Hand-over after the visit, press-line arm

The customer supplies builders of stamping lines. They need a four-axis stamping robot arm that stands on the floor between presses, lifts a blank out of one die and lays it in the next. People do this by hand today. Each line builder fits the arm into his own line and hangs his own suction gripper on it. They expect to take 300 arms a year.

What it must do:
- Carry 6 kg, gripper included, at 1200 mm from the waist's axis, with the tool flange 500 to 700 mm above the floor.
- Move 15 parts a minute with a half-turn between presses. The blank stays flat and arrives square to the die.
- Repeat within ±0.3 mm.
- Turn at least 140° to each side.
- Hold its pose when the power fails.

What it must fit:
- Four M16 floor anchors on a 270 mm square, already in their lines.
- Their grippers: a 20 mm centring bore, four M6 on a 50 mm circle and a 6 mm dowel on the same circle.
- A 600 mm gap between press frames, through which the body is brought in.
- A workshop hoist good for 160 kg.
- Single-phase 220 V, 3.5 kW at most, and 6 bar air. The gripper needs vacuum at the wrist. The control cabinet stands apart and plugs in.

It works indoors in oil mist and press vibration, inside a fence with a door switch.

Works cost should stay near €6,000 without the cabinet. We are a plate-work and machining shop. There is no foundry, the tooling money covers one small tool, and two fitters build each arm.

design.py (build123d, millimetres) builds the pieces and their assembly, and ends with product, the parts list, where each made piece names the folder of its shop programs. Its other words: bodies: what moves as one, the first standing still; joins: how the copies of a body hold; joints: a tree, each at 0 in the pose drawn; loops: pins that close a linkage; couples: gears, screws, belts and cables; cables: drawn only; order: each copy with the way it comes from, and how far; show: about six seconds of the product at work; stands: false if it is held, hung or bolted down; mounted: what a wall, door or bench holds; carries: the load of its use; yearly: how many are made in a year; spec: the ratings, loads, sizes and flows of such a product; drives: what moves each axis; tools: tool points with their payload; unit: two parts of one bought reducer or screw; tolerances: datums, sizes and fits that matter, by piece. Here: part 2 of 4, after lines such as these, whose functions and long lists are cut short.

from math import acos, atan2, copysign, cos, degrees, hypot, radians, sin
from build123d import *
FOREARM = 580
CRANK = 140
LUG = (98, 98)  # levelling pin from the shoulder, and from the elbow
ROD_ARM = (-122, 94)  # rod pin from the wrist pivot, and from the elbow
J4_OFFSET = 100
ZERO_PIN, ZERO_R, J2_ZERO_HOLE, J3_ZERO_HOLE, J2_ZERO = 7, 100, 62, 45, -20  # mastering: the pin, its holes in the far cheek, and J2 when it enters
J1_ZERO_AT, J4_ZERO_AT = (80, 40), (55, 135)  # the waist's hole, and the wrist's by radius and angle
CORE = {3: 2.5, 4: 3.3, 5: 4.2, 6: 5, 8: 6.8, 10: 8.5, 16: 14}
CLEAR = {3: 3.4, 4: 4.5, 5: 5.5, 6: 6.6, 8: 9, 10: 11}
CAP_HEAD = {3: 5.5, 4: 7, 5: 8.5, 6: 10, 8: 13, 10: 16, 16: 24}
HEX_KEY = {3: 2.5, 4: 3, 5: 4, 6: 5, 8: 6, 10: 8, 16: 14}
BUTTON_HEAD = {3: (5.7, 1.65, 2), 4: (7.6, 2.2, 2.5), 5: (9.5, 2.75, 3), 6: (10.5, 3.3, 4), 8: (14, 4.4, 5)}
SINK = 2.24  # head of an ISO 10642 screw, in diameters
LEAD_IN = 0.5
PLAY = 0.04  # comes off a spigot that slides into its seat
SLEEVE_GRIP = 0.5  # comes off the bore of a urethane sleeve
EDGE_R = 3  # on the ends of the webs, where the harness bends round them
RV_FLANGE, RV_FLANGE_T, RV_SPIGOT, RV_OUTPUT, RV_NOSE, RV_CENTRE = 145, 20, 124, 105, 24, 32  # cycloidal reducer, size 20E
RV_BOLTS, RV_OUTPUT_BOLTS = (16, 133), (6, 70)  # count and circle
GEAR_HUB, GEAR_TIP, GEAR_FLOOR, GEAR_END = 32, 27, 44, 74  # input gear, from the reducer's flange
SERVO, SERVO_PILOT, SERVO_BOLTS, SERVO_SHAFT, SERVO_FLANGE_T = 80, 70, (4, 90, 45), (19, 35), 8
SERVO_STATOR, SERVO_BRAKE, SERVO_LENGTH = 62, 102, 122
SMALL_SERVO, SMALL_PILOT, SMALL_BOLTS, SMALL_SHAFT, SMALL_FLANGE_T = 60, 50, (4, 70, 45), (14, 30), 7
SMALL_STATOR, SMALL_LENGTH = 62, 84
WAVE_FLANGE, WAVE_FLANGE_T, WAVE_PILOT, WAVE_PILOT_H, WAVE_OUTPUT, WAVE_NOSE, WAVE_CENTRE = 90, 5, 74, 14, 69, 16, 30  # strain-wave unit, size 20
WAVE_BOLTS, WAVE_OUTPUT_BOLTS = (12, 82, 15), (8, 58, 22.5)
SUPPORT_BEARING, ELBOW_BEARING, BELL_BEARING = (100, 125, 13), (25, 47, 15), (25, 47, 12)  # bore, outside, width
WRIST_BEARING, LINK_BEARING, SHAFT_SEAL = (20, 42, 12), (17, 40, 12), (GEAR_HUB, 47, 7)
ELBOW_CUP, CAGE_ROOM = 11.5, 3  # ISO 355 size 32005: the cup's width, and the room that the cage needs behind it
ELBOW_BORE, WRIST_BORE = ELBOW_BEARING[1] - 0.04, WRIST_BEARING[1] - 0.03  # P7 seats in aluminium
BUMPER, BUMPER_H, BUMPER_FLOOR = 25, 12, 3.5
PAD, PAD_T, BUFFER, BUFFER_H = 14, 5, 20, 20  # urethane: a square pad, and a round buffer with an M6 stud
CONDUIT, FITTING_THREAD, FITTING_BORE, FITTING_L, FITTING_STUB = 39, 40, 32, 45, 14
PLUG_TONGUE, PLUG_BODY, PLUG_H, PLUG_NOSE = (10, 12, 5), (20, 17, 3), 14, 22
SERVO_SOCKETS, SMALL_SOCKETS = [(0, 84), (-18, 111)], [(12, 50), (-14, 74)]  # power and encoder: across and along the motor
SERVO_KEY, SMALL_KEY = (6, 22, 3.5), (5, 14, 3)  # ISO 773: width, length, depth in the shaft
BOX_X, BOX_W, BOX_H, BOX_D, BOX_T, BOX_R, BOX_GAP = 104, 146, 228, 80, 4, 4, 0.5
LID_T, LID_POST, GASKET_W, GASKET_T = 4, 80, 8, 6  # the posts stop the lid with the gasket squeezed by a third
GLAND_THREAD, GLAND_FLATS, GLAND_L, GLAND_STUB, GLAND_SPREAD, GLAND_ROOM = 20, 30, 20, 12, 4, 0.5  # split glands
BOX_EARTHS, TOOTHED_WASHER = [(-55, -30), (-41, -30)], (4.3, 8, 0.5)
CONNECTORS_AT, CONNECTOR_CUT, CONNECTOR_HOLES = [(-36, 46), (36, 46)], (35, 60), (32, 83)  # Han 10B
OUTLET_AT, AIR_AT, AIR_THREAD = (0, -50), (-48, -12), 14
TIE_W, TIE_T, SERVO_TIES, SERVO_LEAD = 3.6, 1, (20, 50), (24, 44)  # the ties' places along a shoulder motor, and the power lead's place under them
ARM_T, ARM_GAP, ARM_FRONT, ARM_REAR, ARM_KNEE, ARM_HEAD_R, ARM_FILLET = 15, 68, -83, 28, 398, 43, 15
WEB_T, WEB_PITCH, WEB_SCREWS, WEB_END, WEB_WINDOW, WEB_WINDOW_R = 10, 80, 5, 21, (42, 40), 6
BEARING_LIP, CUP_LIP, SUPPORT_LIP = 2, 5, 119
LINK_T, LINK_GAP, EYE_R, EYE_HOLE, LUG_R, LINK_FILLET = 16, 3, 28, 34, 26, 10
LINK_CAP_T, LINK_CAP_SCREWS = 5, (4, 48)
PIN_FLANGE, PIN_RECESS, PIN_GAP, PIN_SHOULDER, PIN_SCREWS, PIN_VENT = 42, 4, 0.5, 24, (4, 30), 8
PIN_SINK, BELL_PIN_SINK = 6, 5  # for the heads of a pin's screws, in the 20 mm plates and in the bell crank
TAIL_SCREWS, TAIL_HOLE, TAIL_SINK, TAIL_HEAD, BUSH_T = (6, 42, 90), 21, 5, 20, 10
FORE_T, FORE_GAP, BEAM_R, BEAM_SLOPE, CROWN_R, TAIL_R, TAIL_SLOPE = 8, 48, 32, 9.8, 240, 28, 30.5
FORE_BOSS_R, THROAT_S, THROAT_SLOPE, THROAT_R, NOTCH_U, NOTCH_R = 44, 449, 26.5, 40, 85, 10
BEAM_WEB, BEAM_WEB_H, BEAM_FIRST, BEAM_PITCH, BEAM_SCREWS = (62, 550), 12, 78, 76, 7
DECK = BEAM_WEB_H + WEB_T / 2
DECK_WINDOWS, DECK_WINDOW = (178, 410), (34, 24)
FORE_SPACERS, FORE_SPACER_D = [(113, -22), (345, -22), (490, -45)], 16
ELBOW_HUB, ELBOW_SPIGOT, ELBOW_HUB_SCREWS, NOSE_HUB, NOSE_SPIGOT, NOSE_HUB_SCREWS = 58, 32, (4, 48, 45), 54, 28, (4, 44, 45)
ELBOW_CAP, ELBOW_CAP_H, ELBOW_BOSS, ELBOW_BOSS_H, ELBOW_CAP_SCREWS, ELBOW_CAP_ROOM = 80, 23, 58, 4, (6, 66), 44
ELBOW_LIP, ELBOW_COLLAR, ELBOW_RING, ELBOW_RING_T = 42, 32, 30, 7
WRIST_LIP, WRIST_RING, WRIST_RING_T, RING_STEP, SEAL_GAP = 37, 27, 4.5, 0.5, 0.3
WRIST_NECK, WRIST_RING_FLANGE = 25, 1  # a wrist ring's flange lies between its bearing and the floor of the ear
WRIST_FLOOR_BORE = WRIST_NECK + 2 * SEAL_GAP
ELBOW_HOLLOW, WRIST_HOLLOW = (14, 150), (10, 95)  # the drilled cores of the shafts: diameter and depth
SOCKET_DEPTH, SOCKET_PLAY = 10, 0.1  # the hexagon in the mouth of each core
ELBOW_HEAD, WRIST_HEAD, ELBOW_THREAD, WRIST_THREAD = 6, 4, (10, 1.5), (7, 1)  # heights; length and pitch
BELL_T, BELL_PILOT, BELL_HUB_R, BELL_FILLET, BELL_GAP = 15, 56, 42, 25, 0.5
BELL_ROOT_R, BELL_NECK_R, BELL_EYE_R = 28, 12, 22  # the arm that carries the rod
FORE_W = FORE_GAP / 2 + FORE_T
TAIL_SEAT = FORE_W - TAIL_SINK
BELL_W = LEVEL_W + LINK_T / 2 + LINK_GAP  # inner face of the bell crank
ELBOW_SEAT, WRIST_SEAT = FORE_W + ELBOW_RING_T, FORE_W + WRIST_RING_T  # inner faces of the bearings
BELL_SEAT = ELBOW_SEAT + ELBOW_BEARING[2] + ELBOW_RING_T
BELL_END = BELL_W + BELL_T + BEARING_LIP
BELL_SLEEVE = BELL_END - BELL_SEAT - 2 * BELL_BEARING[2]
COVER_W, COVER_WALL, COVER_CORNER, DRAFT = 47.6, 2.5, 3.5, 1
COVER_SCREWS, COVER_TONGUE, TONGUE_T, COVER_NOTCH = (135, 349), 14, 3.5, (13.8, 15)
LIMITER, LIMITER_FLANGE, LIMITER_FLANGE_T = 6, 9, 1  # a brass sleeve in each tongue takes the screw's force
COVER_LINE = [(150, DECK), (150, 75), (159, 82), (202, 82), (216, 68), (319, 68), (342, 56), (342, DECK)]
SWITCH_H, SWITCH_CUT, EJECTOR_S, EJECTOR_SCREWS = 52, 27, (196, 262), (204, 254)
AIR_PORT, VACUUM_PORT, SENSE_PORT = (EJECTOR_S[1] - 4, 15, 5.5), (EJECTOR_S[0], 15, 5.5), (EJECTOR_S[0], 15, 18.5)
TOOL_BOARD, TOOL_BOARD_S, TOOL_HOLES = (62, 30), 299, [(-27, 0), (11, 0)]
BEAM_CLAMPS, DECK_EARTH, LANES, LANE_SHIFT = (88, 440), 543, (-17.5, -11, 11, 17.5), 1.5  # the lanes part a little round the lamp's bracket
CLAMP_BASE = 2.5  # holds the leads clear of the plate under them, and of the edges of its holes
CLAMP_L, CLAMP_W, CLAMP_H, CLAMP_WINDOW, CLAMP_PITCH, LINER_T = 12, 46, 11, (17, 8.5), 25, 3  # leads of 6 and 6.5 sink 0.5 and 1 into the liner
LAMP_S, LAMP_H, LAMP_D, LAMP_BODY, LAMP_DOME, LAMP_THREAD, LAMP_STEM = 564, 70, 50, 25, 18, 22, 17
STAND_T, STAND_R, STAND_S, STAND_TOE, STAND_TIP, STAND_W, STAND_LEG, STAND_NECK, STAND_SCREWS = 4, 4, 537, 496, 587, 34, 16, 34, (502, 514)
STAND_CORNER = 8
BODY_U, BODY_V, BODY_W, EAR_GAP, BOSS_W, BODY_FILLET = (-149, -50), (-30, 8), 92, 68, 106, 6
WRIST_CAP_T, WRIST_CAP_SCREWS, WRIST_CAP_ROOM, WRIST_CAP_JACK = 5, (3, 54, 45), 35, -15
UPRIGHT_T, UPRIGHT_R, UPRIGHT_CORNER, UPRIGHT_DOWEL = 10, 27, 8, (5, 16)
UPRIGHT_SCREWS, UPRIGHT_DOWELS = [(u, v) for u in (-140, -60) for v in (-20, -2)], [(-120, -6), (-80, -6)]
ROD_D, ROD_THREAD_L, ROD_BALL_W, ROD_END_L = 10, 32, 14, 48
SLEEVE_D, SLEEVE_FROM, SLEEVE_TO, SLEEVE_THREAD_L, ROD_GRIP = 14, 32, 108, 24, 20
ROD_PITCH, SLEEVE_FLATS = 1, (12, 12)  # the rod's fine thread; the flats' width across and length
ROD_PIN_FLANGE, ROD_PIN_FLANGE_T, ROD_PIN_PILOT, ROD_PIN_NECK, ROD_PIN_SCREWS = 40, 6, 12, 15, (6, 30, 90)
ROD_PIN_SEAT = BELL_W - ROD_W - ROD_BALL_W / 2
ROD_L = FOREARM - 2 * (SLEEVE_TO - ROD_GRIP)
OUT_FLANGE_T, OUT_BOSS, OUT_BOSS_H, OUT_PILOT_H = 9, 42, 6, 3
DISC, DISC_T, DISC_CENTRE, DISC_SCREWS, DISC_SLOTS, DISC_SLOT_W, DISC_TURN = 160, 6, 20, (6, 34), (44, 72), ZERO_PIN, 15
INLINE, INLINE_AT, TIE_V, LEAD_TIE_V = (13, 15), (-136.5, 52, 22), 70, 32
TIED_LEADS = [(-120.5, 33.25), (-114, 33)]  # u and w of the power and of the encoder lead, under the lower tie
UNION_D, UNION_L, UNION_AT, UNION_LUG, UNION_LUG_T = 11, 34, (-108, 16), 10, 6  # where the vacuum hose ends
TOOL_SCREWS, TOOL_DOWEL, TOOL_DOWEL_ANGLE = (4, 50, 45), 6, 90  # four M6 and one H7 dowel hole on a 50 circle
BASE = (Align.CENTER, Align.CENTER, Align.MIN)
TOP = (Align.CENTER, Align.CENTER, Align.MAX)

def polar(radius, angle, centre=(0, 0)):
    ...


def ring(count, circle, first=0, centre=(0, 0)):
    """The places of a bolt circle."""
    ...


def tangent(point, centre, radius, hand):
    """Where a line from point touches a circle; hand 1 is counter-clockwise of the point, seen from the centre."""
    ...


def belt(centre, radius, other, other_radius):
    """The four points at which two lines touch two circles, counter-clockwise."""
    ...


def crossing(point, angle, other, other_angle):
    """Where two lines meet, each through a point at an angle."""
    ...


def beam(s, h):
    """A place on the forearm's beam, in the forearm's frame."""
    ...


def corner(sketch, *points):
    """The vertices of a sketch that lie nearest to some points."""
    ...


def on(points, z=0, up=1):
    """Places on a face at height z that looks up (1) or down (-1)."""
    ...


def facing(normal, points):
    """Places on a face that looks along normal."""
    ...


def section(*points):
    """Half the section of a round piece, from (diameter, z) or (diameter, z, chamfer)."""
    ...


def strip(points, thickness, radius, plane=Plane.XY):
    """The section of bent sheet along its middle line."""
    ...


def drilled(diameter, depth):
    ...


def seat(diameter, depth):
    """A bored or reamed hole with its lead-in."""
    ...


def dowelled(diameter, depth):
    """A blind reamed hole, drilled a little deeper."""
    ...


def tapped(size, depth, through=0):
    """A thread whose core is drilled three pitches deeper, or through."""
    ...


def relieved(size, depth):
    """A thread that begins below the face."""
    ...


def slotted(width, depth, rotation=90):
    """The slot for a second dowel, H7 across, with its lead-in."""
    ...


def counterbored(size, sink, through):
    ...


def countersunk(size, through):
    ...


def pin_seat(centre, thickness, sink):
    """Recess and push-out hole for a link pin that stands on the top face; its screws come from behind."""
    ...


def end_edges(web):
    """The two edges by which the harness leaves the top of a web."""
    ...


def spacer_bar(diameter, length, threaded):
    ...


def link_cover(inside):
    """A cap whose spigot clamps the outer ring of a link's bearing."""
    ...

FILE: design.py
def make_link_ring():
    return link_cover([(EYE_HOLE, LINK_CAP_T)])


def make_tail_bush():
    """Screwed inside a forearm plate (z = 0); its collar runs in the drive link's eye as a gap seal, and bears on the inner ring."""
    length, collar = (FORE_GAP - LINK_BEARING[2]) / 2, EYE_HOLE - 2 * SEAL_GAP
    with BuildPart() as bush:
        revolve(section(
            (LINK_BEARING[0], 0, LEAD_IN), (2 * LUG_R, 0, LEAD_IN), (2 * LUG_R, BUSH_T, LEAD_IN), (collar, BUSH_T), (collar, length - RING_STEP, LEAD_IN),
            (PIN_SHOULDER, length - RING_STEP), (PIN_SHOULDER, length), (LINK_BEARING[0], length, LEAD_IN)), Axis.Z)
        with on(ring(*TAIL_SCREWS), BUSH_T):
            drilled(4, BUSH_T)
    return bush.part


def make_tail_pin():
    """Fits both forearm plates, and clamps them on the bushes and the bearing. Its head stands on z = 0."""
    shank, end = LINK_BEARING[0] - 0.01, 0.3 - 2 * TAIL_SEAT
    with BuildPart() as pin:
        revolve(section((0, end), (shank, end, LEAD_IN), (shank, 0), (TAIL_HEAD, 0), (TAIL_HEAD, TAIL_SINK, LEAD_IN), (0, TAIL_SINK)), Axis.Z)
        with on([(0, 0)], end, -1):
            relieved(6, 16)
        with on([(0, 0)], TAIL_SINK):  # for a puller
            tapped(8, 10)
    return pin.part


# ================================================================ forearm
BEAM_ROW = [BEAM_FIRST + k * BEAM_PITCH for k in range(BEAM_SCREWS)]
FORE_SCREWS = [beam(s, BEAM_WEB_H) for s in BEAM_ROW] + [beam(*place) for place in FORE_SPACERS]
HUB_SCREWS = ring(*ELBOW_HUB_SCREWS) + ring(*NOSE_HUB_SCREWS, centre=(-FOREARM, 0))


def forearm_outline():
    """A straight beam, cranked down to the elbow so that it can fold against the upper arm."""
    tail, notch, throat = (CRANK, 0), (NOTCH_U, 0), beam(THROAT_S, -BEAM_R)
    back = polar(TAIL_R, 90 - TAIL_SLOPE, tail)
    crown = crossing(beam(0, BEAM_R), BEAM_SLOPE, back, -TAIL_SLOPE)
    with BuildSketch() as outline:
        Polygon(beam(0, BEAM_R), beam(0, -BEAM_R), throat, crossing(throat, -THROAT_SLOPE, (0, 0), 90), (0, 0), notch, tangent(notch, tail, TAIL_R, 1), back, crown, align=None)
        Circle(FORE_BOSS_R)
        with Locations((-FOREARM, 0)):
            Circle(BEAM_R)
        with Locations(tail):
            Circle(TAIL_R)
        fillet(corner(outline, crown), CROWN_R)
        fillet(corner(outline, throat), THROAT_R)
        fillet(corner(outline, notch, (FORE_BOSS_R, 0), (-FORE_BOSS_R, 0)), NOTCH_R)
    return outline.sketch


def forearm_holes():
    with on(FORE_SCREWS, FORE_T):
        counterbored(5, 5, FORE_T)
    with on(HUB_SCREWS, FORE_T):
        countersunk(5, FORE_T)
    with on(ring(*TAIL_SCREWS, centre=(CRANK, 0)), FORE_T):
        counterbored(4, 4.5, FORE_T)
    with on([(CRANK, 0)], FORE_T):
        drilled(TAIL_HOLE, TAIL_SINK)
    with on([(CRANK, 0)], FORE_T - TAIL_SINK):
        seat(LINK_BEARING[0], FORE_T)
    with on([(0, 0)], FORE_T):
        seat(ELBOW_SPIGOT, FORE_T)
    with on([(-FOREARM, 0)], FORE_T):
        seat(NOSE_SPIGOT, FORE_T)


def make_near_forearm_plate():
    with BuildPart() as plate:
        extrude(forearm_outline(), FORE_T)
        forearm_holes()
    return plate.part


def make_far_forearm_plate():
    with BuildPart() as plate:
        extrude(forearm_outline(), FORE_T)
        forearm_holes()
        mirror(about=Plane.XY, mode=Mode.REPLACE)
    return plate.part


TOOL_POSTS = [TOOL_BOARD_S + x for x, _ in TOOL_HOLES]


def make_forearm_web():
    """The deck of the beam: x is s."""
    with BuildPart() as web:
        with BuildSketch():
            with Locations((BEAM_WEB[0], 0)):
                Rectangle(BEAM_WEB[1] - BEAM_WEB[0], FORE_GAP, align=(Align.MIN, Align.CENTER))
            with Locations(*[(s, 0) for s in DECK_WINDOWS]):
                RectangleRounded(*DECK_WINDOW, WEB_WINDOW_R, mode=Mode.SUBTRACT)
        extrude(amount=WEB_T)
        fillet(end_edges(web), EDGE_R)
        for hand in (-1, 1):
            with facing((0, hand, 0), [(s, hand * FORE_GAP / 2, WEB_T / 2) for s in BEAM_ROW]):
                relieved(5, 15)
        for diameter, row in ((4, [*BEAM_CLAMPS, *STAND_SCREWS, *COVER_SCREWS, DECK_EARTH]), (3, TOOL_POSTS), (CLEAR[3], EJECTOR_SCREWS)):
            with on([(s, 0) for s in row], WEB_T):
                drilled(diameter, WEB_T)
    return web.part


def make_forearm_spacer():
    return spacer_bar(FORE_SPACER_D, FORE_GAP, relieved)


def forearm_hub(outside, spigot, bore, screws):
    """Its spigots pass through both plates and line them up, so that the shaft slides through one bore."""
    half, pilot = FORE_GAP / 2, spigot - PLAY
    with BuildPart() as hub:
        revolve(section(
            (bore, -FORE_W, LEAD_IN), (pilot, -FORE_W, LEAD_IN), (pilot, -half), (outside, -half, LEAD_IN),
            (outside, half, LEAD_IN), (pilot, half), (pilot, FORE_W, LEAD_IN), (bore, FORE_W, LEAD_IN)), Axis.Z)
        for up in (-1, 1):
            with on(ring(*screws), up * half, up):
                tapped(5, 14)
    return hub.part


def make_elbow_hub():
    return forearm_hub(ELBOW_HUB, ELBOW_SPIGOT, ELBOW_BEARING[0], ELBOW_HUB_SCREWS)


def make_nose_hub():
    return forearm_hub(NOSE_HUB, NOSE_SPIGOT, WRIST_BEARING[0], NOSE_HUB_SCREWS)


def pivot_shaft(diameter, collar, head, start, nut, thread, hollow):
    """Headed at the far end (z = start), threaded for a locknut that bears on z = nut; h6, so that the inner rings slide."""
    journal, back, (core, depth) = diameter - 0.01, start - head, hollow
    with BuildPart() as shaft:
        revolve(section(
            (core, back), (collar, back, LEAD_IN), (collar, start), (journal, start), (journal, nut + thread[0], 1), (0, nut + thread[0]), (0, back + depth), (core, back + depth)), Axis.Z)
        with on([(0, 0)], back, -1):  # a hexagon key holds it while the nut is tightened
            hexagon(core + SOCKET_PLAY, SOCKET_DEPTH, Mode.SUBTRACT, Align.MAX)
    return shaft.part


ELBOW_NUT, WRIST_NUT = ELBOW_SEAT + ELBOW_BEARING[2], WRIST_SEAT + WRIST_BEARING[2]


def make_elbow_shaft():
    return pivot_shaft(ELBOW_BEARING[0], ELBOW_COLLAR, ELBOW_HEAD, -BELL_END, ELBOW_NUT, ELBOW_THREAD, ELBOW_HOLLOW)


def make_wrist_shaft():
    return pivot_shaft(WRIST_BEARING[0], WRIST_RING, WRIST_HEAD, -WRIST_NUT, WRIST_NUT, WRIST_THREAD, WRIST_HOLLOW)


def sleeve(bore, outside, length):
    with BuildPart() as tube:
        revolve(section((bore, 0, 0.3), (outside, 0, 0.3), (outside, length, 0.3), (bore, length, 0.3)), Axis.Z)
    return tube.part


# The near ring of each pivot is chosen from lengths in steps of 0.02, to suit the measured fork; this sets the bearings' preload.
# The arm plates spring, so the elbow's ring is taken 0.2 shorter than the one that leaves no end play; the wrist's is taken 0.04 shorter.
def make_elbow_ring():
    """Bears on an inner ring only. Its rim runs in the lip of the bearing's seat: that seals the grease in, and centres it until the shaft comes."""
    bore, land, rim, top = ELBOW_BEARING[0] + 0.2, ELBOW_RING, ELBOW_LIP - 2 * SEAL_GAP, ELBOW_RING_T - CAGE_ROOM
    with BuildPart() as spacer:
        revolve(section((bore, 0, 0.3), (land, 0), (land, RING_STEP), (rim, RING_STEP), (rim, top), (land, top), (land, ELBOW_RING_T), (bore, ELBOW_RING_T, 0.3)), Axis.Z)
    return spacer.part


def make_wrist_ring():
    """Its flange (z = 0) bears on an inner ring, and is shut in by the floor of the ear; its neck runs in that floor as a gap seal."""
    bore = WRIST_BEARING[0] + 0.2
    with BuildPart() as spacer:
        revolve(section(
            (bore, 0, 0.3), (WRIST_RING, 0), (WRIST_RING, WRIST_RING_FLANGE), (WRIST_NECK, WRIST_RING_FLANGE), (WRIST_NECK, WRIST_RING_T, LEAD_IN), (bore, WRIST_RING_T, 0.3)), Axis.Z)
    return spacer.part


def make_inner_sleeve():
    return sleeve(BELL_BEARING[0] + 0.2, ELBOW_COLLAR, BELL_SLEEVE)


def make_outer_sleeve():
    return sleeve(ELBOW_LIP, BELL_BEARING[1] - 0.2, BELL_SLEEVE)


def make_elbow_cap():
    """On the bell crank it is centred on the hub's pilot and clamps the outer rings; on the near arm plate it is only a cover, and clears the cup."""
    top, roof = ELBOW_CAP_H + ELBOW_BOSS_H, ELBOW_CAP_H - 1
    with BuildPart() as cap:
        revolve(section(
            (BELL_PILOT, 0, LEAD_IN), (ELBOW_CAP, 0), (ELBOW_CAP, ELBOW_CAP_H, 1), (ELBOW_BOSS, ELBOW_CAP_H), (ELBOW_BOSS, top, 1), (0, top),
            (0, roof), (ELBOW_CAP_ROOM, roof), (ELBOW_CAP_ROOM, BEARING_LIP), (BELL_PILOT, BEARING_LIP)), Axis.Z)
        with on(ring(*ELBOW_CAP_SCREWS), ELBOW_CAP_H):
            drilled(CLEAR[4], ELBOW_CAP_H)
            drilled(CAP_HEAD[4] + 0.5, 4)
        with on([(0, -ELBOW_CAP_SCREWS[1] / 2)], ELBOW_CAP_H):  # jacking thread
            tapped(4, 10, ELBOW_CAP_H)
    return cap.part


def make_bell_hub():
    """Its shoulder, on which the bell crank sits, is z = 0; the bearings go in from above. Its skirt shrouds the far elbow bearing."""
    floor, skirt, pilot, shroud = BELL_SEAT - BELL_W, ARM_GAP / 2 + ARM_T + BELL_GAP - BELL_W, BELL_PILOT - PLAY, ELBOW_BEARING[1] + 2 * SEAL_GAP
    top = BELL_END - BELL_W - 0.2  # the pilot runs through the bell crank into the cap
    with BuildPart() as hub:
        revolve(section(
            (ELBOW_LIP, floor - BEARING_LIP), (shroud, floor - BEARING_LIP), (shroud, skirt, LEAD_IN), (ELBOW_CAP, skirt, 1), (ELBOW_CAP, 0, LEAD_IN), (pilot, 0), (pilot, top, LEAD_IN),
            (BELL_BEARING[1], top, LEAD_IN), (BELL_BEARING[1], floor), (ELBOW_LIP, floor)), Axis.Z)
        with on(ring(*ELBOW_CAP_SCREWS)):
            tapped(4, 13)
    return hub.part


def rod_pin_seat(z, thickness, up):
    """Pilot bore and screw holes for a rod pin that stands on the face at z."""
    with on([ROD_ARM], z, up):
        seat(ROD_PIN_PILOT, thickness)
    with on(ring(*ROD_PIN_SCREWS, centre=ROD_ARM), z - up * thickness, -up):
        counterbored(4, thickness - 5.5, thickness)


def make_bell_crank():
    """Its inner face, which carries both pins, is the top."""
    with BuildPart() as bell:
        with BuildSketch() as outline:
            Circle(BELL_HUB_R)
            for root, eye, neck, radius in ((BELL_HUB_R, LUG, LUG_R, LUG_R), (BELL_ROOT_R, ROD_ARM, BELL_NECK_R, BELL_EYE_R)):
                Polygon(*belt((0, 0), root, eye, neck), align=None)
                with Locations(eye):
                    Circle(radius)
            fillet(corner(outline, (-BELL_FILLET / 2, BELL_HUB_R + 5), (-BELL_HUB_R, 0), polar(BELL_EYE_R, 0, ROD_ARM), polar(BELL_EYE_R, -80, ROD_ARM)), BELL_FILLET)
        extrude(amount=BELL_T)
        with on([(0, 0)], BELL_T):
            seat(BELL_PILOT, BELL_T)
        with on(ring(*ELBOW_CAP_SCREWS), BELL_T):
            drilled(CLEAR[4], BELL_T)
        pin_seat(LUG, BELL_T, BELL_PIN_SINK)
        rod_pin_seat(BELL_T, BELL_T, 1)
    return bell.part


def cover_body(inset=0):
    """The cover's outside, or what lies so far within it. Drawn in the beam's frame: x is s, y is h."""
    (front, _), *roof, (rear, _) = COVER_LINE
    with BuildPart() as body:
        with BuildSketch(Plane.XZ.offset(-DECK)):
            with Locations(((front + rear) / 2, 0)):
                Rectangle(rear - front - 2 * inset, COVER_W - 2 * inset)
        extrude(amount=DECK - LAMP_H - 20, taper=DRAFT)
        with BuildSketch():
            Polygon((rear, 0), *roof[::-1], (front, 0), align=None)
            if inset:
                offset(amount=-inset, kind=Kind.INTERSECTION)
        extrude(amount=COVER_W, both=True, mode=Mode.INTERSECT)
        fillet(body.edges() - body.edges().group_by(Axis.Y)[0], COVER_CORNER - inset)
    return body.part


def cover_hollow():
    """The room under the cover, with the notches by which the leads pass under both ends."""
    front, rear = COVER_LINE[0][0], COVER_LINE[-1][0]
    with BuildPart() as hollow:
        with BuildSketch(Plane.XZ.offset(-DECK)):
            with Locations(*[(s, hand * (COVER_TONGUE + COVER_NOTCH[0]) / 2) for s in (front, rear) for hand in (-1, 1)]):
                Rectangle(4 * COVER_CORNER, COVER_NOTCH[0])
        extrude(amount=-COVER_NOTCH[1], taper=DRAFT)
        fillet(hollow.edges().filter_by(Axis.X).group_by(Axis.Y)[-1], COVER_WALL)
        add(cover_body(COVER_WALL))
    return hollow.part


def make_valve_cover():
    """The pressure switch sits in its front. A tongue at each end lies between the leads and takes a screw in a sleeve."""
    front, rear = COVER_LINE[0][0], COVER_LINE[-1][0]
    with BuildPart() as cover:
        add(cover_body())
        with BuildSketch(Plane.XZ.offset(-DECK)):
            for s, wall in zip(COVER_SCREWS, (front + 1, rear - 1)):
                with Locations((s, 0)):
                    Circle(COVER_TONGUE / 2)
                with Locations(((s + wall) / 2, 0)):
                    Rectangle(abs(s - wall), COVER_TONGUE)
        extrude(amount=-TONGUE_T)
        fillet([cover.edges().sort_by_distance((s, DECK + TONGUE_T, 0))[0] for s in (front, rear)], COVER_WALL / 2)
        add(cover_hollow(), mode=Mode.SUBTRACT)
        with Locations((front, SWITCH_H)):
            Box(4 * COVER_WALL, SWITCH_CUT, SWITCH_CUT, mode=Mode.SUBTRACT)
        with facing((0, -1, 0), [(s, DECK, 0) for s in COVER_SCREWS]):
            drilled(LIMITER, TONGUE_T)
    return cover.part


def make_lamp_bracket():
    """Drawn on the deck: x is s. Its leg is narrow, so that the harness passes on both sides."""
    half, top = STAND_T / 2, LAMP_H - DECK
    with BuildPart() as bracket:
        line = [(STAND_TOE, half), (STAND_S - half, half), (STAND_S - half, top - half), (STAND_TIP, top - half)]
        extrude(strip(line, STAND_T, STAND_R, Plane.XZ), STAND_W / 2, both=True)
        fillet(bracket.edges().filter_by(Axis.Z).group_by(Axis.X)[-1], STAND_CORNER)
        with Locations(*[(STAND_S, hand * (STAND_W + STAND_LEG) / 2, 0) for hand in (-1, 1)]):
            Box(2 * (STAND_S - STAND_TOE), STAND_W, STAND_NECK - DECK, align=BASE, mode=Mode.SUBTRACT)
        with on([(s, 0) for s in STAND_SCREWS], STAND_T):
            drilled(CLEAR[4], STAND_T)
        with on([(LAMP_S, 0)], top):
            drilled(LAMP_THREAD + 0.5, STAND_T)
    return bracket.part


# ================================================================ wrist and rod
def body_outline():
    with BuildSketch() as outline:
        with Locations((BODY_U[0], BODY_V[0])):
            Rectangle(-BODY_U[0], BODY_V[1] - BODY_V[0], align=(Align.MIN, Align.MIN))
        Circle(BEAM_R)
        fillet(corner(outline, (-BEAM_R, BODY_V[1]), (-BEAM_R / 3, BODY_V[0])), 2 * BODY_FILLET)
    return outline.sketch


def fork_outline():
    """The gap between the ears, seen from above."""
    with BuildSketch(Plane.XZ) as gap:
        with Locations((BODY_U[1], 0)):
            RectangleRounded(2 * -BODY_U[1], EAR_GAP, BODY_FILLET + 4.5, align=(Align.MIN, Align.CENTER))
    return gap.sketch


WRIST_FLOOR = WRIST_SEAT - WRIST_RING_FLANGE - RING_STEP  # behind a spacer ring's flange

def make_wrist_body():
    j4 = (-J4_OFFSET, 0)
    with BuildPart() as body:
        extrude(body_outline(), BODY_W / 2, both=True)
        Cylinder(BEAM_R, BOSS_W)
        extrude(fork_outline(), 2 * BEAM_R, both=True, mode=Mode.SUBTRACT)
        count, circle, first = WRIST_CAP_SCREWS
        for up in (-1, 1):
            with on([(0, 0)], up * BOSS_W / 2, up):
                seat(WRIST_BORE, BOSS_W / 2 - WRIST_SEAT)
                drilled(WRIST_LIP, BOSS_W / 2 - WRIST_FLOOR)
                drilled(WRIST_FLOOR_BORE, BOSS_W / 2)
            with on(ring(count, circle, up * first), up * BOSS_W / 2, up):
                tapped(3, 10)
        with facing((0, -1, 0), [(j4[0], BODY_V[0], 0)]):
            seat(WAVE_PILOT, WAVE_PILOT_H + 0.5)
        with facing((0, 1, 0), [(j4[0], BODY_V[1], 0)]):
            seat(SMALL_PILOT, BODY_V[1] - BODY_V[0])
        with facing((0, -1, 0), [(u, BODY_V[0], w) for u, w in ring(*WAVE_BOLTS, centre=j4)]):
            tapped(3, 8.5)
        with facing((0, -1, 0), [(u, BODY_V[0], w) for u, w in [polar(*J4_ZERO_AT, j4)]]):
            dowelled(ZERO_PIN, 10)
        with facing((0, 1, 0), [(u, BODY_V[1], w) for u, w in ring(*SMALL_BOLTS, centre=j4)]):
            tapped(4, 11)
        with on(UPRIGHT_SCREWS, -BODY_W / 2, -1):
            tapped(5, 12)
        with on(UPRIGHT_DOWELS, -BODY_W / 2, -1):
            dowelled(UPRIGHT_DOWEL[0], UPRIGHT_DOWEL[1] / 2)
    return body.part


def make_upright():
    """Its top lies against the far side of the wrist body."""
    front, rear, low = ROD_ARM[0] - UPRIGHT_R, ROD_ARM[0] + UPRIGHT_R, -BEAM_R
    step = (rear, BODY_V[1])
    with BuildPart() as upright:
        with BuildSketch() as outline:
            Polygon((front, low), (BODY_U[1], low), (BODY_U[1], BODY_V[1]), step, (rear, ROD_ARM[1]), (front, ROD_ARM[1]), align=None)
            with Locations(ROD_ARM):
                Circle(UPRIGHT_R)
            fillet(corner(outline, step), 3 * UPRIGHT_CORNER)
            fillet(corner(outline, (front, low), (BODY_U[1], low), (BODY_U[1], BODY_V[1])), UPRIGHT_CORNER)
        extrude(amount=UPRIGHT_T)
        with on(UPRIGHT_SCREWS):
            Hole(CLEAR[5] / 2)
        with on(UPRIGHT_DOWELS[:1], UPRIGHT_T):
            seat(UPRIGHT_DOWEL[0], UPRIGHT_T)
        with on(UPRIGHT_DOWELS[1:], UPRIGHT_T):
            slotted(UPRIGHT_DOWEL[0], UPRIGHT_T, rotation=0)
        with on([(UNION_AT[0], UNION_AT[1] + UNION_LUG)], UPRIGHT_T):
            drilled(3, UPRIGHT_T)
        rod_pin_seat(0, UPRIGHT_T, -1)
    return upright.part


def make_wrist_cap():
    """Its spigot holds the outer ring of a wrist bearing against the lip."""
    spigot, depth, roof = WRIST_BORE - PLAY, BOSS_W / 2 - WRIST_NUT, WRIST_CAP_T - 1.7
    with BuildPart() as cap:
        revolve(section(
            (WRIST_CAP_ROOM, -depth), (spigot, -depth, LEAD_IN), (spigot, 0), (2 * BEAM_R, 0), (2 * BEAM_R, WRIST_CAP_T, LEAD_IN), (0, WRIST_CAP_T), (0, roof), (WRIST_CAP_ROOM, roof)), Axis.Z)
        with on(ring(*WRIST_CAP_SCREWS), WRIST_CAP_T):
            counterbored(3, 3, WRIST_CAP_T)
        with on([polar(WRIST_CAP_SCREWS[1] / 2, WRIST_CAP_JACK)], WRIST_CAP_T):  # jacking thread
            drilled(3, WRIST_CAP_T)
    return cap.part


ROD_PIN_END = ROD_PIN_SEAT + ROD_BALL_W


def make_rod_pin():
    pilot, journal, end = ROD_PIN_PILOT - PLAY, ROD_D - 0.01, ROD_PIN_END - 0.2
    with BuildPart() as pin:
        revolve(section(
            (0, -UPRIGHT_T), (pilot, -UPRIGHT_T, LEAD_IN), (pilot, 0), (ROD_PIN_FLANGE, 0), (ROD_PIN_FLANGE, ROD_PIN_FLANGE_T, LEAD_IN), (ROD_PIN_NECK, ROD_PIN_FLANGE_T),
            (ROD_PIN_NECK, ROD_PIN_SEAT, 1), (journal, ROD_PIN_SEAT), (journal, end, LEAD_IN), (0, end)), Axis.Z)
        with on([(0, 0)], end):
            relieved(6, 16)
        with on(ring(*ROD_PIN_SCREWS), ROD_PIN_FLANGE_T):
            drilled(4, ROD_PIN_FLANGE_T)
    return pin.part


def make_levelling_rod():
    """Threaded M10 x 1 at both ends."""
    with BuildPart() as rod:
        revolve(section((0, 0), (ROD_D, 0, 1), (ROD_D, ROD_L, 1), (0, ROD_L)), Axis.Z)
    return rod.part


SLEEVE_L = SLEEVE_TO - SLEEVE_FROM


def make_rod_sleeve():
    """A differential screw, M10 for the ball end at z = 0 and M10 x 1 for the rod: with the forearm level, one turn tilts the tool disc by 0.3 degrees."""
    coarse, fine, middle, (flats, length) = CORE[ROD_D], ROD_D - ROD_PITCH, SLEEVE_L / 2, SLEEVE_FLATS
    with BuildPart() as tube:
        revolve(section((coarse, 0), (SLEEVE_D, 0, LEAD_IN), (SLEEVE_D, SLEEVE_L, LEAD_IN), (fine, SLEEVE_L), (fine, middle), (coarse, middle)), Axis.Z)
        with Locations(*[(hand * (flats + SLEEVE_D) / 2, 0, middle) for hand in (-1, 1)]):  # spanner flats
            Box(SLEEVE_D, SLEEVE_D, length, mode=Mode.SUBTRACT)
        for z, up in ((0, -1), (SLEEVE_L, 1)):
            with on([(0, 0)], z, up):
                drilled(ROD_D, SLEEVE_THREAD_L)
    return tube.part


def make_output_hub():
    """Its top, z = 0, bears on the strain-wave unit's output."""
    spigot, pilot, low = WAVE_CENTRE - PLAY, DISC_CENTRE - PLAY, -OUT_FLANGE_T - OUT_BOSS_H
    with BuildPart() as hub:
        revolve(section(
            (0, low - OUT_PILOT_H), (pilot, low - OUT_PILOT_H, LEAD_IN), (pilot, low), (OUT_BOSS, low, LEAD_IN), (OUT_BOSS, -OUT_FLANGE_T), (WAVE_OUTPUT, -OUT_FLANGE_T, LEAD_IN),
            (WAVE_OUTPUT, 0, LEAD_IN), (spigot, 0), (spigot, OUT_PILOT_H, LEAD_IN), (0, OUT_PILOT_H)), Axis.Z)
        with on(ring(*WAVE_OUTPUT_BOLTS), -OUT_FLANGE_T, -1):
            drilled(CLEAR[4], OUT_FLANGE_T)
        with on(ring(*DISC_SCREWS), low, -1):
            tapped(4, 8)
    return hub.part


def make_tool_disc():
    """Drawn with the tool face up. The radial slots take the arms of a suction gripper, which centres in the bore and is clocked by a dowel."""
    with BuildPart() as disc:
        with BuildSketch():
            Circle(DISC / 2)
            with PolarLocations(sum(DISC_SLOTS) / 2, 4):
                SlotCenterToCenter(DISC_SLOTS[1] - DISC_SLOTS[0], DISC_SLOT_W, mode=Mode.SUBTRACT)
        extrude(amount=DISC_T)
        with on([(0, 0)], DISC_T):
            seat(DISC_CENTRE, DISC_T)
        with on(ring(*DISC_SCREWS), DISC_T):
            countersunk(4, DISC_T)
        with on(ring(*TOOL_SCREWS), DISC_T):
            drilled(6, DISC_T)
        with on([polar(TOOL_SCREWS[1] / 2, TOOL_DOWEL_ANGLE)], DISC_T):
            seat(TOOL_DOWEL, DISC_T)
    return disc.part


# ================================================================ bought parts, to their catalogue sizes
def hexagon(flats, height, mode=Mode.ADD, align=Align.MIN):
    """A hexagon at the current places; it stands on them, or hangs under them."""
    with BuildSketch(Plane.XY.offset(0 if align == Align.MIN else -height)) as six:
        RegularPolygon(flats / 2, 6, major_radius=False)
    with BuildPart() as prism:
        extrude(six.sketch, height)
    add(prism.part, mode=mode)


def screw(size, length, head, top, key):
    with BuildPart() as bolt:
        revolve(section((0, -length), (size, -length, min(0.12 * size, 0.6)), *head), Axis.Z)
        with on([(0, 0)], top):
            hexagon(key, 0.45 * size, Mode.SUBTRACT, Align.MAX)
    return bolt.part


def make_cap_screw(size, length):
    return screw(size, length, [(size, 0), (CAP_HEAD[size], 0), (CAP_HEAD[size], size, size / 10), (0, size)], size, HEX_KEY[size])


def make_button_screw(size, length):
    head, height, key = BUTTON_HEAD[size]
    return screw(size, length, [(size, 0), (head, 0), (head, 0.15 * height), (0.8 * head, 0.65 * height), (0.45 * head, height), (0, height)], height, key)


def make_sunk_screw(size, length):
    return screw(size, length, [(size, -(SINK - 1) * size / 2), (SINK * size, 0), (0, 0)], 0, BUTTON_HEAD[size][2])


def make_washer(bore, outside, height):
    with BuildPart() as washer:
        revolve(section((bore, 0), (outside, 0), (outside, height), (bore, height)), Axis.Z)
    return washer.part


def make_nut(thread, flats, height):
    with BuildPart() as nut:
        hexagon(flats, height)
        Hole(thread / 2)
    return nut.part


def make_locknut(thread, outside, face, height):
    with BuildPart() as nut:
        revolve(section((thread, 0), (face, 0), (outside, 1.7), (outside, height), (thread, height)), Axis.Z)
        with PolarLocations(outside / 2, 4):
            Box(4, 4.5, height, align=BASE, mode=Mode.SUBTRACT)
    return nut.part


def make_dowel(diameter, length):
    with BuildPart() as dowel:
        revolve(section((0, 0), (diameter, 0, diameter / 10), (diameter, length, diameter / 10), (0, length)), Axis.Z)
    return dowel.part


def raceway(bore, outside):
    return bore + 0.32 * (outside - bore)


def make_inner_ring(bore, outside, width):
    with BuildPart() as inner:
        revolve(section((bore, 0, LEAD_IN), (raceway(bore, outside), 0), (raceway(bore, outside), width), (bore, width, LEAD_IN)), Axis.Z)
    return inner.part


def make_outer_ring(bore, outside, width):
    """With its rolling elements and seals."""
    inside = raceway(bore, outside) + 0.1
    with BuildPart() as outer:
        revolve(section((inside, 0), (outside, 0, LEAD_IN), (outside, width, LEAD_IN), (inside, width)), Axis.Z)
    return outer.part


def ball_track(bore, outside, width, play):
    """The row of balls of a deep-groove bearing, drawn as one ring."""
    with BuildPart() as balls:
        with Locations((0, 0, width / 2)):
            Torus((bore + outside) / 4, 0.3 * (outside - bore) / 2 + play)
    return balls.part


def make_support_inner():
    with BuildPart() as inner:
        add(make_inner_ring(*SUPPORT_BEARING))
        add(ball_track(*SUPPORT_BEARING, 0.05), mode=Mode.SUBTRACT)
    return inner.part


def make_support_outer():
    """Only its balls locate it along the axis."""
    with BuildPart() as outer:
        add(make_outer_ring(*SUPPORT_BEARING))
        add(ball_track(*SUPPORT_BEARING, 0))
    return outer.part


def make_o_ring(bore, cord):
    with BuildPart() as o_ring:
        Torus((bore + cord) / 2, cord / 2)
    return o_ring.part


def make_shaft_seal():
    bore, outside, width = SHAFT_SEAL
    with BuildPart() as seal:
        revolve(section((outside - 3, 0), (outside, 0, LEAD_IN), (outside, width), (bore + 1, width), (bore, 2), (bore + 1, 1), (bore + 4, 1), (bore + 4, width - 1.5), (outside - 3, width - 1.5)), Axis.Z)
    return seal.part


def keyway(shaft, key, middle, length, depth):
    """The room for a key at +Y of a shaft: depth from its floor."""
    with facing((0, 1, 0), [(0, shaft / 2 - key[2], middle)]):
        Box(length, key[0], depth, align=BASE, mode=Mode.SUBTRACT)


def make_key(key):
    with BuildPart() as feather:
        Box(key[0], key[0], key[1], align=(Align.CENTER, Align.MIN, Align.CENTER))
    return feather.part


def make_reducer_case():
    """The pin ring with both main bearings and the output seal; the flange's front is z = 0."""
    bore, rear = RV_OUTPUT + 0.1, RV_FLANGE_T + 6
    with BuildPart() as case:
        revolve(section(
            (bore, -10), (RV_SPIGOT - PLAY, -10, LEAD_IN), (RV_SPIGOT - PLAY, 0), (RV_FLANGE, 0, LEAD_IN), (RV_FLANGE, RV_FLANGE_T, LEAD_IN), (RV_SPIGOT - PLAY, RV_FLANGE_T),
            (RV_SPIGOT - PLAY, rear - 4), (120.8, rear - 4), (120.8, rear - 1.3), (RV_SPIGOT - PLAY, rear - 1.3), (RV_SPIGOT - PLAY, rear, LEAD_IN), (bore, rear), (bore, 18), (100, 18), (100, 4), (bore, 4)), Axis.Z)
        with on(ring(*RV_BOLTS), RV_FLANGE_T):
            drilled(CLEAR[6], RV_FLANGE_T)
    return case.part


def make_reducer_output():
    """The carrier with two cycloid discs, and two crankshafts whose spur gears stand at its back."""
    face, cranks = -RV_NOSE, ring(2, 61)
    with BuildPart() as carrier:
        revolve(section(
            (RV_CENTRE, face, LEAD_IN), (39.2, face), (39.2, face + 1.5), (44.8, face + 1.5), (44.8, face), (RV_OUTPUT - PLAY, face, LEAD_IN), (RV_OUTPUT - PLAY, 3.95),
            (84, 3.95), (84, 4.5), (99.4, 4.5), (99.4, 10.5), (84, 10.5), (84, 11.5), (99.4, 11.5), (99.4, 17.5), (84, 17.5), (84, 18.05), (RV_OUTPUT - PLAY, 18.05),
            (RV_OUTPUT - PLAY, 26), (96, 26), (96, 29), (24, 29), (24, face + 6), (RV_CENTRE, face + 6)), Axis.Z)
        with on(cranks, 29):
            Cylinder(7, 10, align=BASE)
        with on(cranks, 30):
            Cylinder(21.2, 8, align=BASE)
        with on(ring(*RV_OUTPUT_BOLTS), face, -1):
            drilled(10, 20)
    return carrier.part


SERVO_KEY_Z, SMALL_KEY_Z = -SERVO_SHAFT[1] + 4 + SERVO_KEY[1] / 2, -SMALL_SHAFT[1] + 3 + SMALL_KEY[1] / 2


def make_input_gear():
    """Bored for the motor shaft."""
    bore, step = SERVO_SHAFT[0], GEAR_FLOOR - 4  # the pinion is drawn at its pitch diameter
    with BuildPart() as gear:
        revolve(section((CLEAR[5], GEAR_TIP), (18, GEAR_TIP, LEAD_IN), (18, step), (GEAR_HUB, step, 1), (GEAR_HUB, GEAR_END), (bore, GEAR_END, LEAD_IN), (bore, GEAR_FLOOR), (CLEAR[5], GEAR_FLOOR)), Axis.Z)
        keyway(bore, SERVO_KEY, GEAR_END, 2 * (GEAR_END - GEAR_FLOOR - 3), SERVO_KEY[0] + 0.3)
    return gear.part


def motor_frame(size, bolts, room):
    """The square section of a servo, its corners cut away round the flange screws."""
    with BuildSketch() as frame:
        Rectangle(size, size)
        with PolarLocations(bolts[1] / 2, *bolts[::2]):
            Circle(room, mode=Mode.SUBTRACT)
            Rectangle(size, 2 * room, align=(Align.MIN, Align.CENTER), mode=Mode.SUBTRACT)
    return frame.sketch


def servo_socket(k):
    across, along = SERVO_SOCKETS[k]
    return Plane((SERVO / 2, across, along), x_dir=(0, 1, 0), z_dir=(1, 0, 0)).location


def small_socket(k):
    across, along = SMALL_SOCKETS[k]
    return Plane((across, -SMALL_SERVO / 2, along), x_dir=(1, 0, 0), z_dir=(0, -1, 0)).location


def socket(place):
    with Locations(place):
        Box(*PLUG_TONGUE, align=TOP, mode=Mode.SUBTRACT)


def stator(size, pilot, bolts, thread, flange, length, journal, bore):
    """Flange, housing and wound core of a servo; its face is z = 0."""
    with BuildPart() as housing:
        with BuildSketch():
            RectangleRounded(size, size, size / 20)
        extrude(amount=flange)
        extrude(motor_frame(size, bolts, thread + 0.5), length)
        Cylinder((pilot - PLAY) / 2, 3, align=TOP)
        revolve(section(
            (0, -3), (journal, -3), (journal, 11), (0.75 * size, 11), (0.75 * size, 19), (bore, 19), (bore, length - 12), (0.75 * size, length - 12), (0.75 * size, length - 5), (0.5 * size, length - 5),
            (0.5 * size, length), (0, length)), Axis.Z, mode=Mode.SUBTRACT)
        with on(ring(*bolts), flange):
            drilled(CLEAR[thread], flange)
    return housing.part


def make_servo_stator():
    return stator(SERVO, SERVO_PILOT, SERVO_BOLTS, 6, SERVO_FLANGE_T, SERVO_STATOR, 20.06, 41)


def make_servo_brake():
    """Rear bearing, coil and armature round the rotor's brake disc."""
    with BuildPart() as brake:
        extrude(Pos(0, 0, SERVO_STATOR) * motor_frame(SERVO, SERVO_BOLTS, 6.5), SERVO_BRAKE - SERVO_STATOR)
        revolve(section((0, SERVO_STATOR), (15.06, SERVO_STATOR), (15.06, 72), (30, 72), (30, 89.9), (58, 89.9), (58, 94.1), (30, 94.1), (30, SERVO_BRAKE), (0, SERVO_BRAKE)), Axis.Z, mode=Mode.SUBTRACT)
        socket(servo_socket(0))
    return brake.part


def make_servo_encoder():
    across = SERVO_SOCKETS[1][0]
    with BuildPart() as encoder:
        with BuildSketch(Plane.XY.offset(SERVO_BRAKE)) as base:
            Rectangle(SERVO - 2, SERVO - 2)
            chamfer(base.vertices(), 19)
        extrude(amount=6)
        with BuildSketch(Plane.XY.offset(SERVO_BRAKE)):
            Circle(35)
            Polygon((SERVO / 2, across - 11), (SERVO / 2, across + 11), tangent((SERVO / 2, across + 11), (0, 0), 35, 1), (0, -35), align=None)
        extrude(amount=SERVO_LENGTH - SERVO_BRAKE - 2)
        revolve(section((0, SERVO_LENGTH - 2), (62, SERVO_LENGTH - 2), (62, SERVO_LENGTH, 1.5), (0, SERVO_LENGTH)), Axis.Z)
        with on([(0, 0)], SERVO_BRAKE, -1):
            drilled(50, 13)
        with on(ring(*SERVO_BOLTS), SERVO_LENGTH):
            drilled(11, SERVO_LENGTH - SERVO_BRAKE)
        socket(servo_socket(1))
    return encoder.part


def make_servo_rotor():
    """Shaft, magnets, brake disc and code disc."""
    shaft, length = SERVO_SHAFT
    with BuildPart() as rotor:
        revolve(section(
            (0, -length), (shaft, -length, LEAD_IN), (shaft, -3), (20, -3), (20, 11.05), (26, 11.05), (26, 18), (40, 18), (40, 52), (20, 52), (20, SERVO_STATOR - 0.05), (15, SERVO_STATOR - 0.05),
            (15, 90), (56, 90), (56, 94), (10, 94), (10, 108), (36, 108), (36, 109.5), (0, 109.5)), Axis.Z)
        keyway(shaft, SERVO_KEY, SERVO_KEY_Z, SERVO_KEY[1], SERVO_KEY[0])
        with on([(0, 0)], -length, -1):
            drilled(5, 12)
    return rotor.part


def make_wrist_stator():
    with BuildPart() as housing:
        add(stator(SMALL_SERVO, SMALL_PILOT, SMALL_BOLTS, 4, SMALL_FLANGE_T, SMALL_STATOR, 15.06, 31))
        socket(small_socket(0))
    return housing.part


def make_wrist_encoder():
    with BuildPart() as encoder:
        extrude(Pos(0, 0, SMALL_STATOR) * motor_frame(SMALL_SERVO, SMALL_BOLTS, 4.5), SMALL_LENGTH - SMALL_STATOR - 3)
        revolve(section((0, SMALL_STATOR), (52, SMALL_STATOR), (52, SMALL_LENGTH, 2), (0, SMALL_LENGTH)), Axis.Z)
        revolve(section((0, SMALL_STATOR), (10.06, SMALL_STATOR), (10.06, 68), (40, 68), (40, 78), (0, 78)), Axis.Z, mode=Mode.SUBTRACT)
        socket(small_socket(1))
    return encoder.part


def make_wrist_rotor():
    shaft, length = SMALL_SHAFT
    with BuildPart() as rotor:
        revolve(section(
            (0, -length), (shaft, -length, LEAD_IN), (shaft, -3), (15, -3), (15, 11.05), (20, 11.05), (20, 18), (30, 18), (30, 52), (15, 52), (15, SMALL_STATOR - 0.05), (10, SMALL_STATOR - 0.05),
            (10, 72), (32, 72), (32, 73.5), (0, 73.5)), Axis.Z)
        keyway(shaft, SMALL_KEY, SMALL_KEY_Z, SMALL_KEY[1], SMALL_KEY[0])
        with on([(0, 0)], -length, -1):
            drilled(5, 11)
    return rotor.part


WAVE_FLOOR = BODY_V[1] - BODY_V[0] - SMALL_SHAFT[1]  # the end of the motor shaft, above the unit's flange


def make_wave_case():
    """Circular spline and the outer ring of the crossed-roller bearing; the flange's top is z = 0."""
    pilot = WAVE_PILOT - PLAY
    with BuildPart() as case:
        revolve(section(
            (60.06, -WAVE_FLANGE_T), (WAVE_FLANGE, -WAVE_FLANGE_T, LEAD_IN), (WAVE_FLANGE, 0), (pilot, 0), (pilot, 2), (70.8, 2), (70.8, 4.7), (pilot, 4.7), (pilot, WAVE_PILOT_H, LEAD_IN),
            (52, WAVE_PILOT_H), (52, 4), (60.06, 4), (60.06, 2.05), (65.1, -0.5), (60.06, -3.05)), Axis.Z)
        with on(ring(*WAVE_BOLTS)):
            drilled(CLEAR[3], WAVE_FLANGE_T)
    return case.part


def make_wave_output():
    """The bearing's inner ring with the flexspline's cup."""
    face = -WAVE_NOSE
    with BuildPart() as output:
        revolve(section(
            (0, face + 4), (WAVE_CENTRE, face + 4), (WAVE_CENTRE, face, LEAD_IN), (WAVE_OUTPUT, face, LEAD_IN), (WAVE_OUTPUT, -WAVE_FLANGE_T - 0.3), (60, -WAVE_FLANGE_T - 0.3),
            (60, -3), (65, -0.5), (60, 2), (60, 3.5), (51, 3.5), (51, 13), (49.4, 13), (49.4, -4), (0, -4)), Axis.Z)
        with on(ring(*WAVE_OUTPUT_BOLTS), face, -1):
            drilled(4, 9)
    return output.part


def make_wave_generator():
    bore, top = SMALL_SHAFT[0], WAVE_FLOOR + 19
    with BuildPart() as generator:
        revolve(section((CLEAR[5], WAVE_FLOOR - 3), (26, WAVE_FLOOR - 3), (26, 6), (49, 6, LEAD_IN), (49, 13), (26, 13), (26, top), (bore, top, LEAD_IN), (bore, WAVE_FLOOR), (CLEAR[5], WAVE_FLOOR)), Axis.Z)
        keyway(bore, SMALL_KEY, top, 2 * (top - WAVE_FLOOR - 2), SMALL_KEY[0] + 0.3)
    return generator.part


def motor_plug(nose, length):
    with BuildPart() as plug:
        Box(PLUG_TONGUE[0] + PLAY, PLUG_TONGUE[1] + PLAY, PLUG_TONGUE[2], align=TOP)  # its seal is squeezed in the socket
        with BuildSketch():
            RectangleRounded(*PLUG_BODY)
        extrude(amount=PLUG_H)
        with facing(nose, [(0, 0, PLUG_H / 2)]):
            Cylinder(5.5, length, align=BASE)
    return plug.part


def make_motor_plug():
    return motor_plug((0, 0, 1), PLUG_NOSE - PLUG_H / 2)


def make_wrist_plug():
    return motor_plug((0, -1, 0), PLUG_NOSE - 4)


def make_inline_plug():
    with BuildPart() as plug:
        Box(*INLINE, 24, align=BASE)
        Box(11, 13, 18, align=TOP)
        with Locations((0, 7.5, 2)):  # latch
            Box(5, 4, 14)
    return plug.part


def cable_tie(size, corner_cut, bulge, turn):
    """Drawn tight round a motor, in its frame. bulge takes the place of the corner at -X -Y, before the tie is turned."""
    half, flat = size / 2, size / 2 - corner_cut
    with BuildPart() as tie:
        with BuildSketch() as band:
            hull = Polygon((flat, -half), (half, -flat), (half, flat), (flat, half), (-flat, half), (-half, flat), *bulge, align=None)
            offset(amount=TIE_T)
            with Locations((0, half + 3)):  # head
                Rectangle(6, 5)
            add(hull, mode=Mode.SUBTRACT)
        extrude(band.sketch.rotate(Axis.Z, turn), TIE_W / 2, both=True)
    return tie.part


def make_cable_tie():
    """Round the J4 motor and the in-line plug."""
    half = SMALL_SERVO / 2
    front, near, far = -half - INLINE[0], -INLINE_AT[2] - INLINE[1] / 2, -INLINE_AT[2] + INLINE[1] / 2
    return cable_tie(SMALL_SERVO, 6, [(front, far), (front, near), (6 - half, -half)], 0)


def make_lead_tie():
    """Round the J4 motor and both leads from the forearm, so that their flexing ends here."""
    half, (first, last) = SMALL_SERVO / 2, [u + J4_OFFSET for u, _ in TIED_LEADS]
    return cable_tie(SMALL_SERVO, 6, [(-half, 6 - half), (first - 2, -half - 6), (last + 1, -half - 6)], 0)


def make_motor_tie():
    """Round a shoulder motor and its power lead."""
    half, (x, y) = SERVO / 2, SERVO_LEAD
    return cable_tie(SERVO, 8, [(-half, 8 - half), (-x - 2, -y - 3.5), (2 - x, -y - 3.5)], 180)


def make_ball_end():
    """Male rod end M10; its shank points to +X."""
    with BuildPart() as end:
        Cylinder(14, 10.5)
        with facing((1, 0, 0), [(11, 0, 0)]):
            Cylinder(ROD_D / 2, ROD_END_L - 11, align=BASE)
        Sphere(9.55, mode=Mode.SUBTRACT)
    return end.part


def make_ball():
    with BuildPart() as ball:
        Sphere(9.5)
        Box(20, 20, ROD_BALL_W, mode=Mode.INTERSECT)
        Hole(ROD_D / 2)
    return ball.part


def make_bumper():
    with BuildPart() as bumper:
        revolve(section((CLEAR[8], 0), (BUMPER, 0), (BUMPER, BUMPER_H, 1), (14.5, BUMPER_H), (14.5, BUMPER_FLOOR), (CLEAR[8], BUMPER_FLOOR)), Axis.Z)
    return bumper.part


def make_stop_pad():
    with BuildPart() as pad:
        Box(PAD, PAD, PAD_T, align=BASE)
    return pad.part


def make_fold_buffer():
    with BuildPart() as buffer:
        revolve(section((0, -WEB_T), (6, -WEB_T, LEAD_IN), (6, 0), (BUFFER, 0), (BUFFER, BUFFER_H, 1), (0, BUFFER_H)), Axis.Z)
    return buffer.part


def make_stop_sleeve(core, outside, length):
    """Stretched over its core."""
    return sleeve(core - SLEEVE_GRIP, outside, length)


def make_conduit_fitting():
    with BuildPart() as fitting:
        hexagon(46, 8)
        revolve(section((0, -FITTING_STUB), (FITTING_THREAD, -FITTING_STUB), (FITTING_THREAD, 0), (43, 0), (43, 22), (47, 22, 1), (47, FITTING_L, 2), (0, FITTING_L)), Axis.Z)
        with Locations((0, 0, 33)), PolarLocations(24, 12, 15):  # grip ribs
            Box(3, 5, 14, mode=Mode.SUBTRACT)
        with on([(0, 0)], FITTING_L):
            drilled(CONDUIT + 0.4, 22)
            drilled(FITTING_BORE, FITTING_L + FITTING_STUB)
    return fitting.part


def make_base_connector(columns, rows):
    """Bulkhead housing, insert and locking lever; the panel's face is z = 0."""
    with BuildPart() as connector:
        with BuildSketch():
            RectangleRounded(43, 93, 4)
        extrude(amount=4)
        with BuildSketch():
            RectangleRounded(43, 73, 4)
        extrude(amount=28)
        Box(CONNECTOR_CUT[0] - 1, CONNECTOR_CUT[1] - 3, 16, align=TOP)
        with Locations((0, 0, 28)):
            Box(CONNECTOR_CUT[0], CONNECTOR_CUT[1] + 4, 12, align=TOP, mode=Mode.SUBTRACT)
        with Locations((0, 0, 16)), GridLocations(30 / columns, 49 / rows, columns, rows):  # contacts
            Box(1.6, 1.6, 8, align=BASE)
        with Locations((-23.5, 0, 20)):
            Box(4, 56, 12)
        with GridLocations(*CONNECTOR_HOLES, 2, 2):
            Hole(CLEAR[4] / 2)
    return connector.part


def make_air_inlet():
    with BuildPart() as inlet:
        hexagon(17, 5)
        revolve(section((0, -16), (AIR_THREAD, -16), (AIR_THREAD, 0), (13, 0), (13, 14, 1), (0, 14)), Axis.Z)
        Hole(3)
    return inlet.part


def make_cable_gland():
    """Its two halves close round a slit grommet, after the lead's plug has gone through the wall. Drawn as one"""
    with BuildPart() as gland:
        hexagon(GLAND_FLATS, 6)
        revolve(section((0, -GLAND_STUB), (GLAND_THREAD, -GLAND_STUB, LEAD_IN), (GLAND_THREAD, 0), (GLAND_FLATS - 1, 0), (GLAND_FLATS - 1, GLAND_L, 2), (0, GLAND_L)), Axis.Z)
        Hole(4)
    return gland.part


def make_lid_gasket():
    """Drawn unsqueezed, hanging under the lid."""
    with BuildPart() as gasket:
        Box(BOX_W, BOX_H, GASKET_T, align=TOP)
        Box(BOX_W - 2 * GASKET_W, BOX_H - 2 * GASKET_W, GASKET_T, align=TOP, mode=Mode.SUBTRACT)
    return gasket.part


def make_vacuum_union():
    """Lies on z = 0, with its bore along X."""
    with BuildPart() as union:
        with Locations((0, 0, UNION_D / 2)):
            Cylinder(UNION_D / 2, UNION_L, rotation=(0, 90, 0))
        with BuildSketch():
            with Locations((0, UNION_LUG / 2)):
                SlotCenterToCenter(UNION_LUG, 8, rotation=90)
        extrude(amount=UNION_LUG_T)
        with on([(0, UNION_LUG)], UNION_LUG_T):
            drilled(CLEAR[3], UNION_LUG_T)
        for hand in (-1, 1):
            with facing((hand, 0, 0), [(hand * UNION_L / 2, 0, UNION_D / 2)]):
                drilled(6, 14)
                drilled(4, UNION_L / 2)
    return union.part


def make_earth_lug():
    with BuildPart() as lug:
        Cylinder(4, 1, align=BASE)
        with Locations((0, 3, 0)):
            Box(4.5, 6, 1, align=(Align.CENTER, Align.MIN, Align.MIN))
        with facing((0, 1, 0), [(0, 8, 2.3)]):
            Cylinder(2.3, 7, align=BASE)
        Hole(TOOTHED_WASHER[0] / 2)
    return lug.part


def make_standoff(size, flats, height):
    with BuildPart() as standoff:
        hexagon(flats, height)
        Cylinder(size / 2, 6, align=TOP)
        with on([(0, 0)], height):
            drilled(size, 2 * size)
    return standoff.part


CLAMP_WINDOWS = [(0, -CLAMP_PITCH / 2), (0, CLAMP_PITCH / 2)]


def make_cable_clamp():
    with BuildPart() as clamp:
        Box(CLAMP_L, CLAMP_W, CLAMP_H, align=BASE)
        with on(CLAMP_WINDOWS):
            Box(CLAMP_L, *CLAMP_WINDOW, align=BASE, mode=Mode.SUBTRACT)
        Hole(CLEAR[4] / 2)
    return clamp.part


def make_clamp_base():
    with BuildPart() as base:
        Box(CLAMP_L, CLAMP_W, CLAMP_BASE, align=BASE)
        Hole(CLEAR[4] / 2)
    return base.part


def make_clamp_liner():
    """Drawn unsqueezed, hanging under the roof of a window."""
    with BuildPart() as liner:
        Box(CLAMP_L, CLAMP_WINDOW[0], LINER_T, align=TOP)
    return liner.part


def make_limiter():
    """Stands on the deck; its flange holds the cover's tongue down."""
    shank, top = LIMITER + PLAY, TONGUE_T + LIMITER_FLANGE_T
    with BuildPart() as limiter:
        revolve(section((CLEAR[4], 0), (shank, 0, 0.2), (shank, TONGUE_T), (LIMITER_FLANGE, TONGUE_T), (LIMITER_FLANGE, top), (CLEAR[4], top)), Axis.Z)
    return limiter.part


def make_ejector():
    """Vacuum ejector with its solenoid valve, on the deck: x is s."""
    start, end = EJECTOR_S
    corner_at = (Align.MIN, Align.CENTER, Align.MIN)
    with BuildPart() as ejector:
        with Locations((start, 0, 0)):
            Box(end - start, 15, 24, align=corner_at)
        with Locations((start + 18, 0, 24)):
            Box(end - start - 18, 12, 16, align=corner_at)
        for s, height in ((end - 20, 11), (start, 24)):  # supply port; vacuum and sensing ports
            with Locations((s, 13.5, 0)):
                Box(16, 14, height, align=corner_at)
        with on([(s, 0) for s in EJECTOR_SCREWS], 0, -1):
            drilled(3, 9)
        with facing((-1, 0, 0), [(start, 0, SENSE_PORT[2])]):  # nozzle and exhaust
            drilled(4, end - start - 14)
        for port, hand, tube in ((AIR_PORT, 1, 6), (VACUUM_PORT, -1, 6), (SENSE_PORT, -1, 4)):
            with facing((hand, 0, 0), [port]):
                drilled(4, 15)
                drilled(tube, 8)
        for port, s in ((AIR_PORT, end - 16), (SENSE_PORT, start + 12)):
            with facing((0, 1, 0), [(s, port[1], port[2])]):
                drilled(3.6, port[1])
        with on([(end - 16, 0), (start + 12, VACUUM_PORT[1])], SENSE_PORT[2]):
            drilled(3.2, SENSE_PORT[2] - AIR_PORT[2])
    return ejector.part
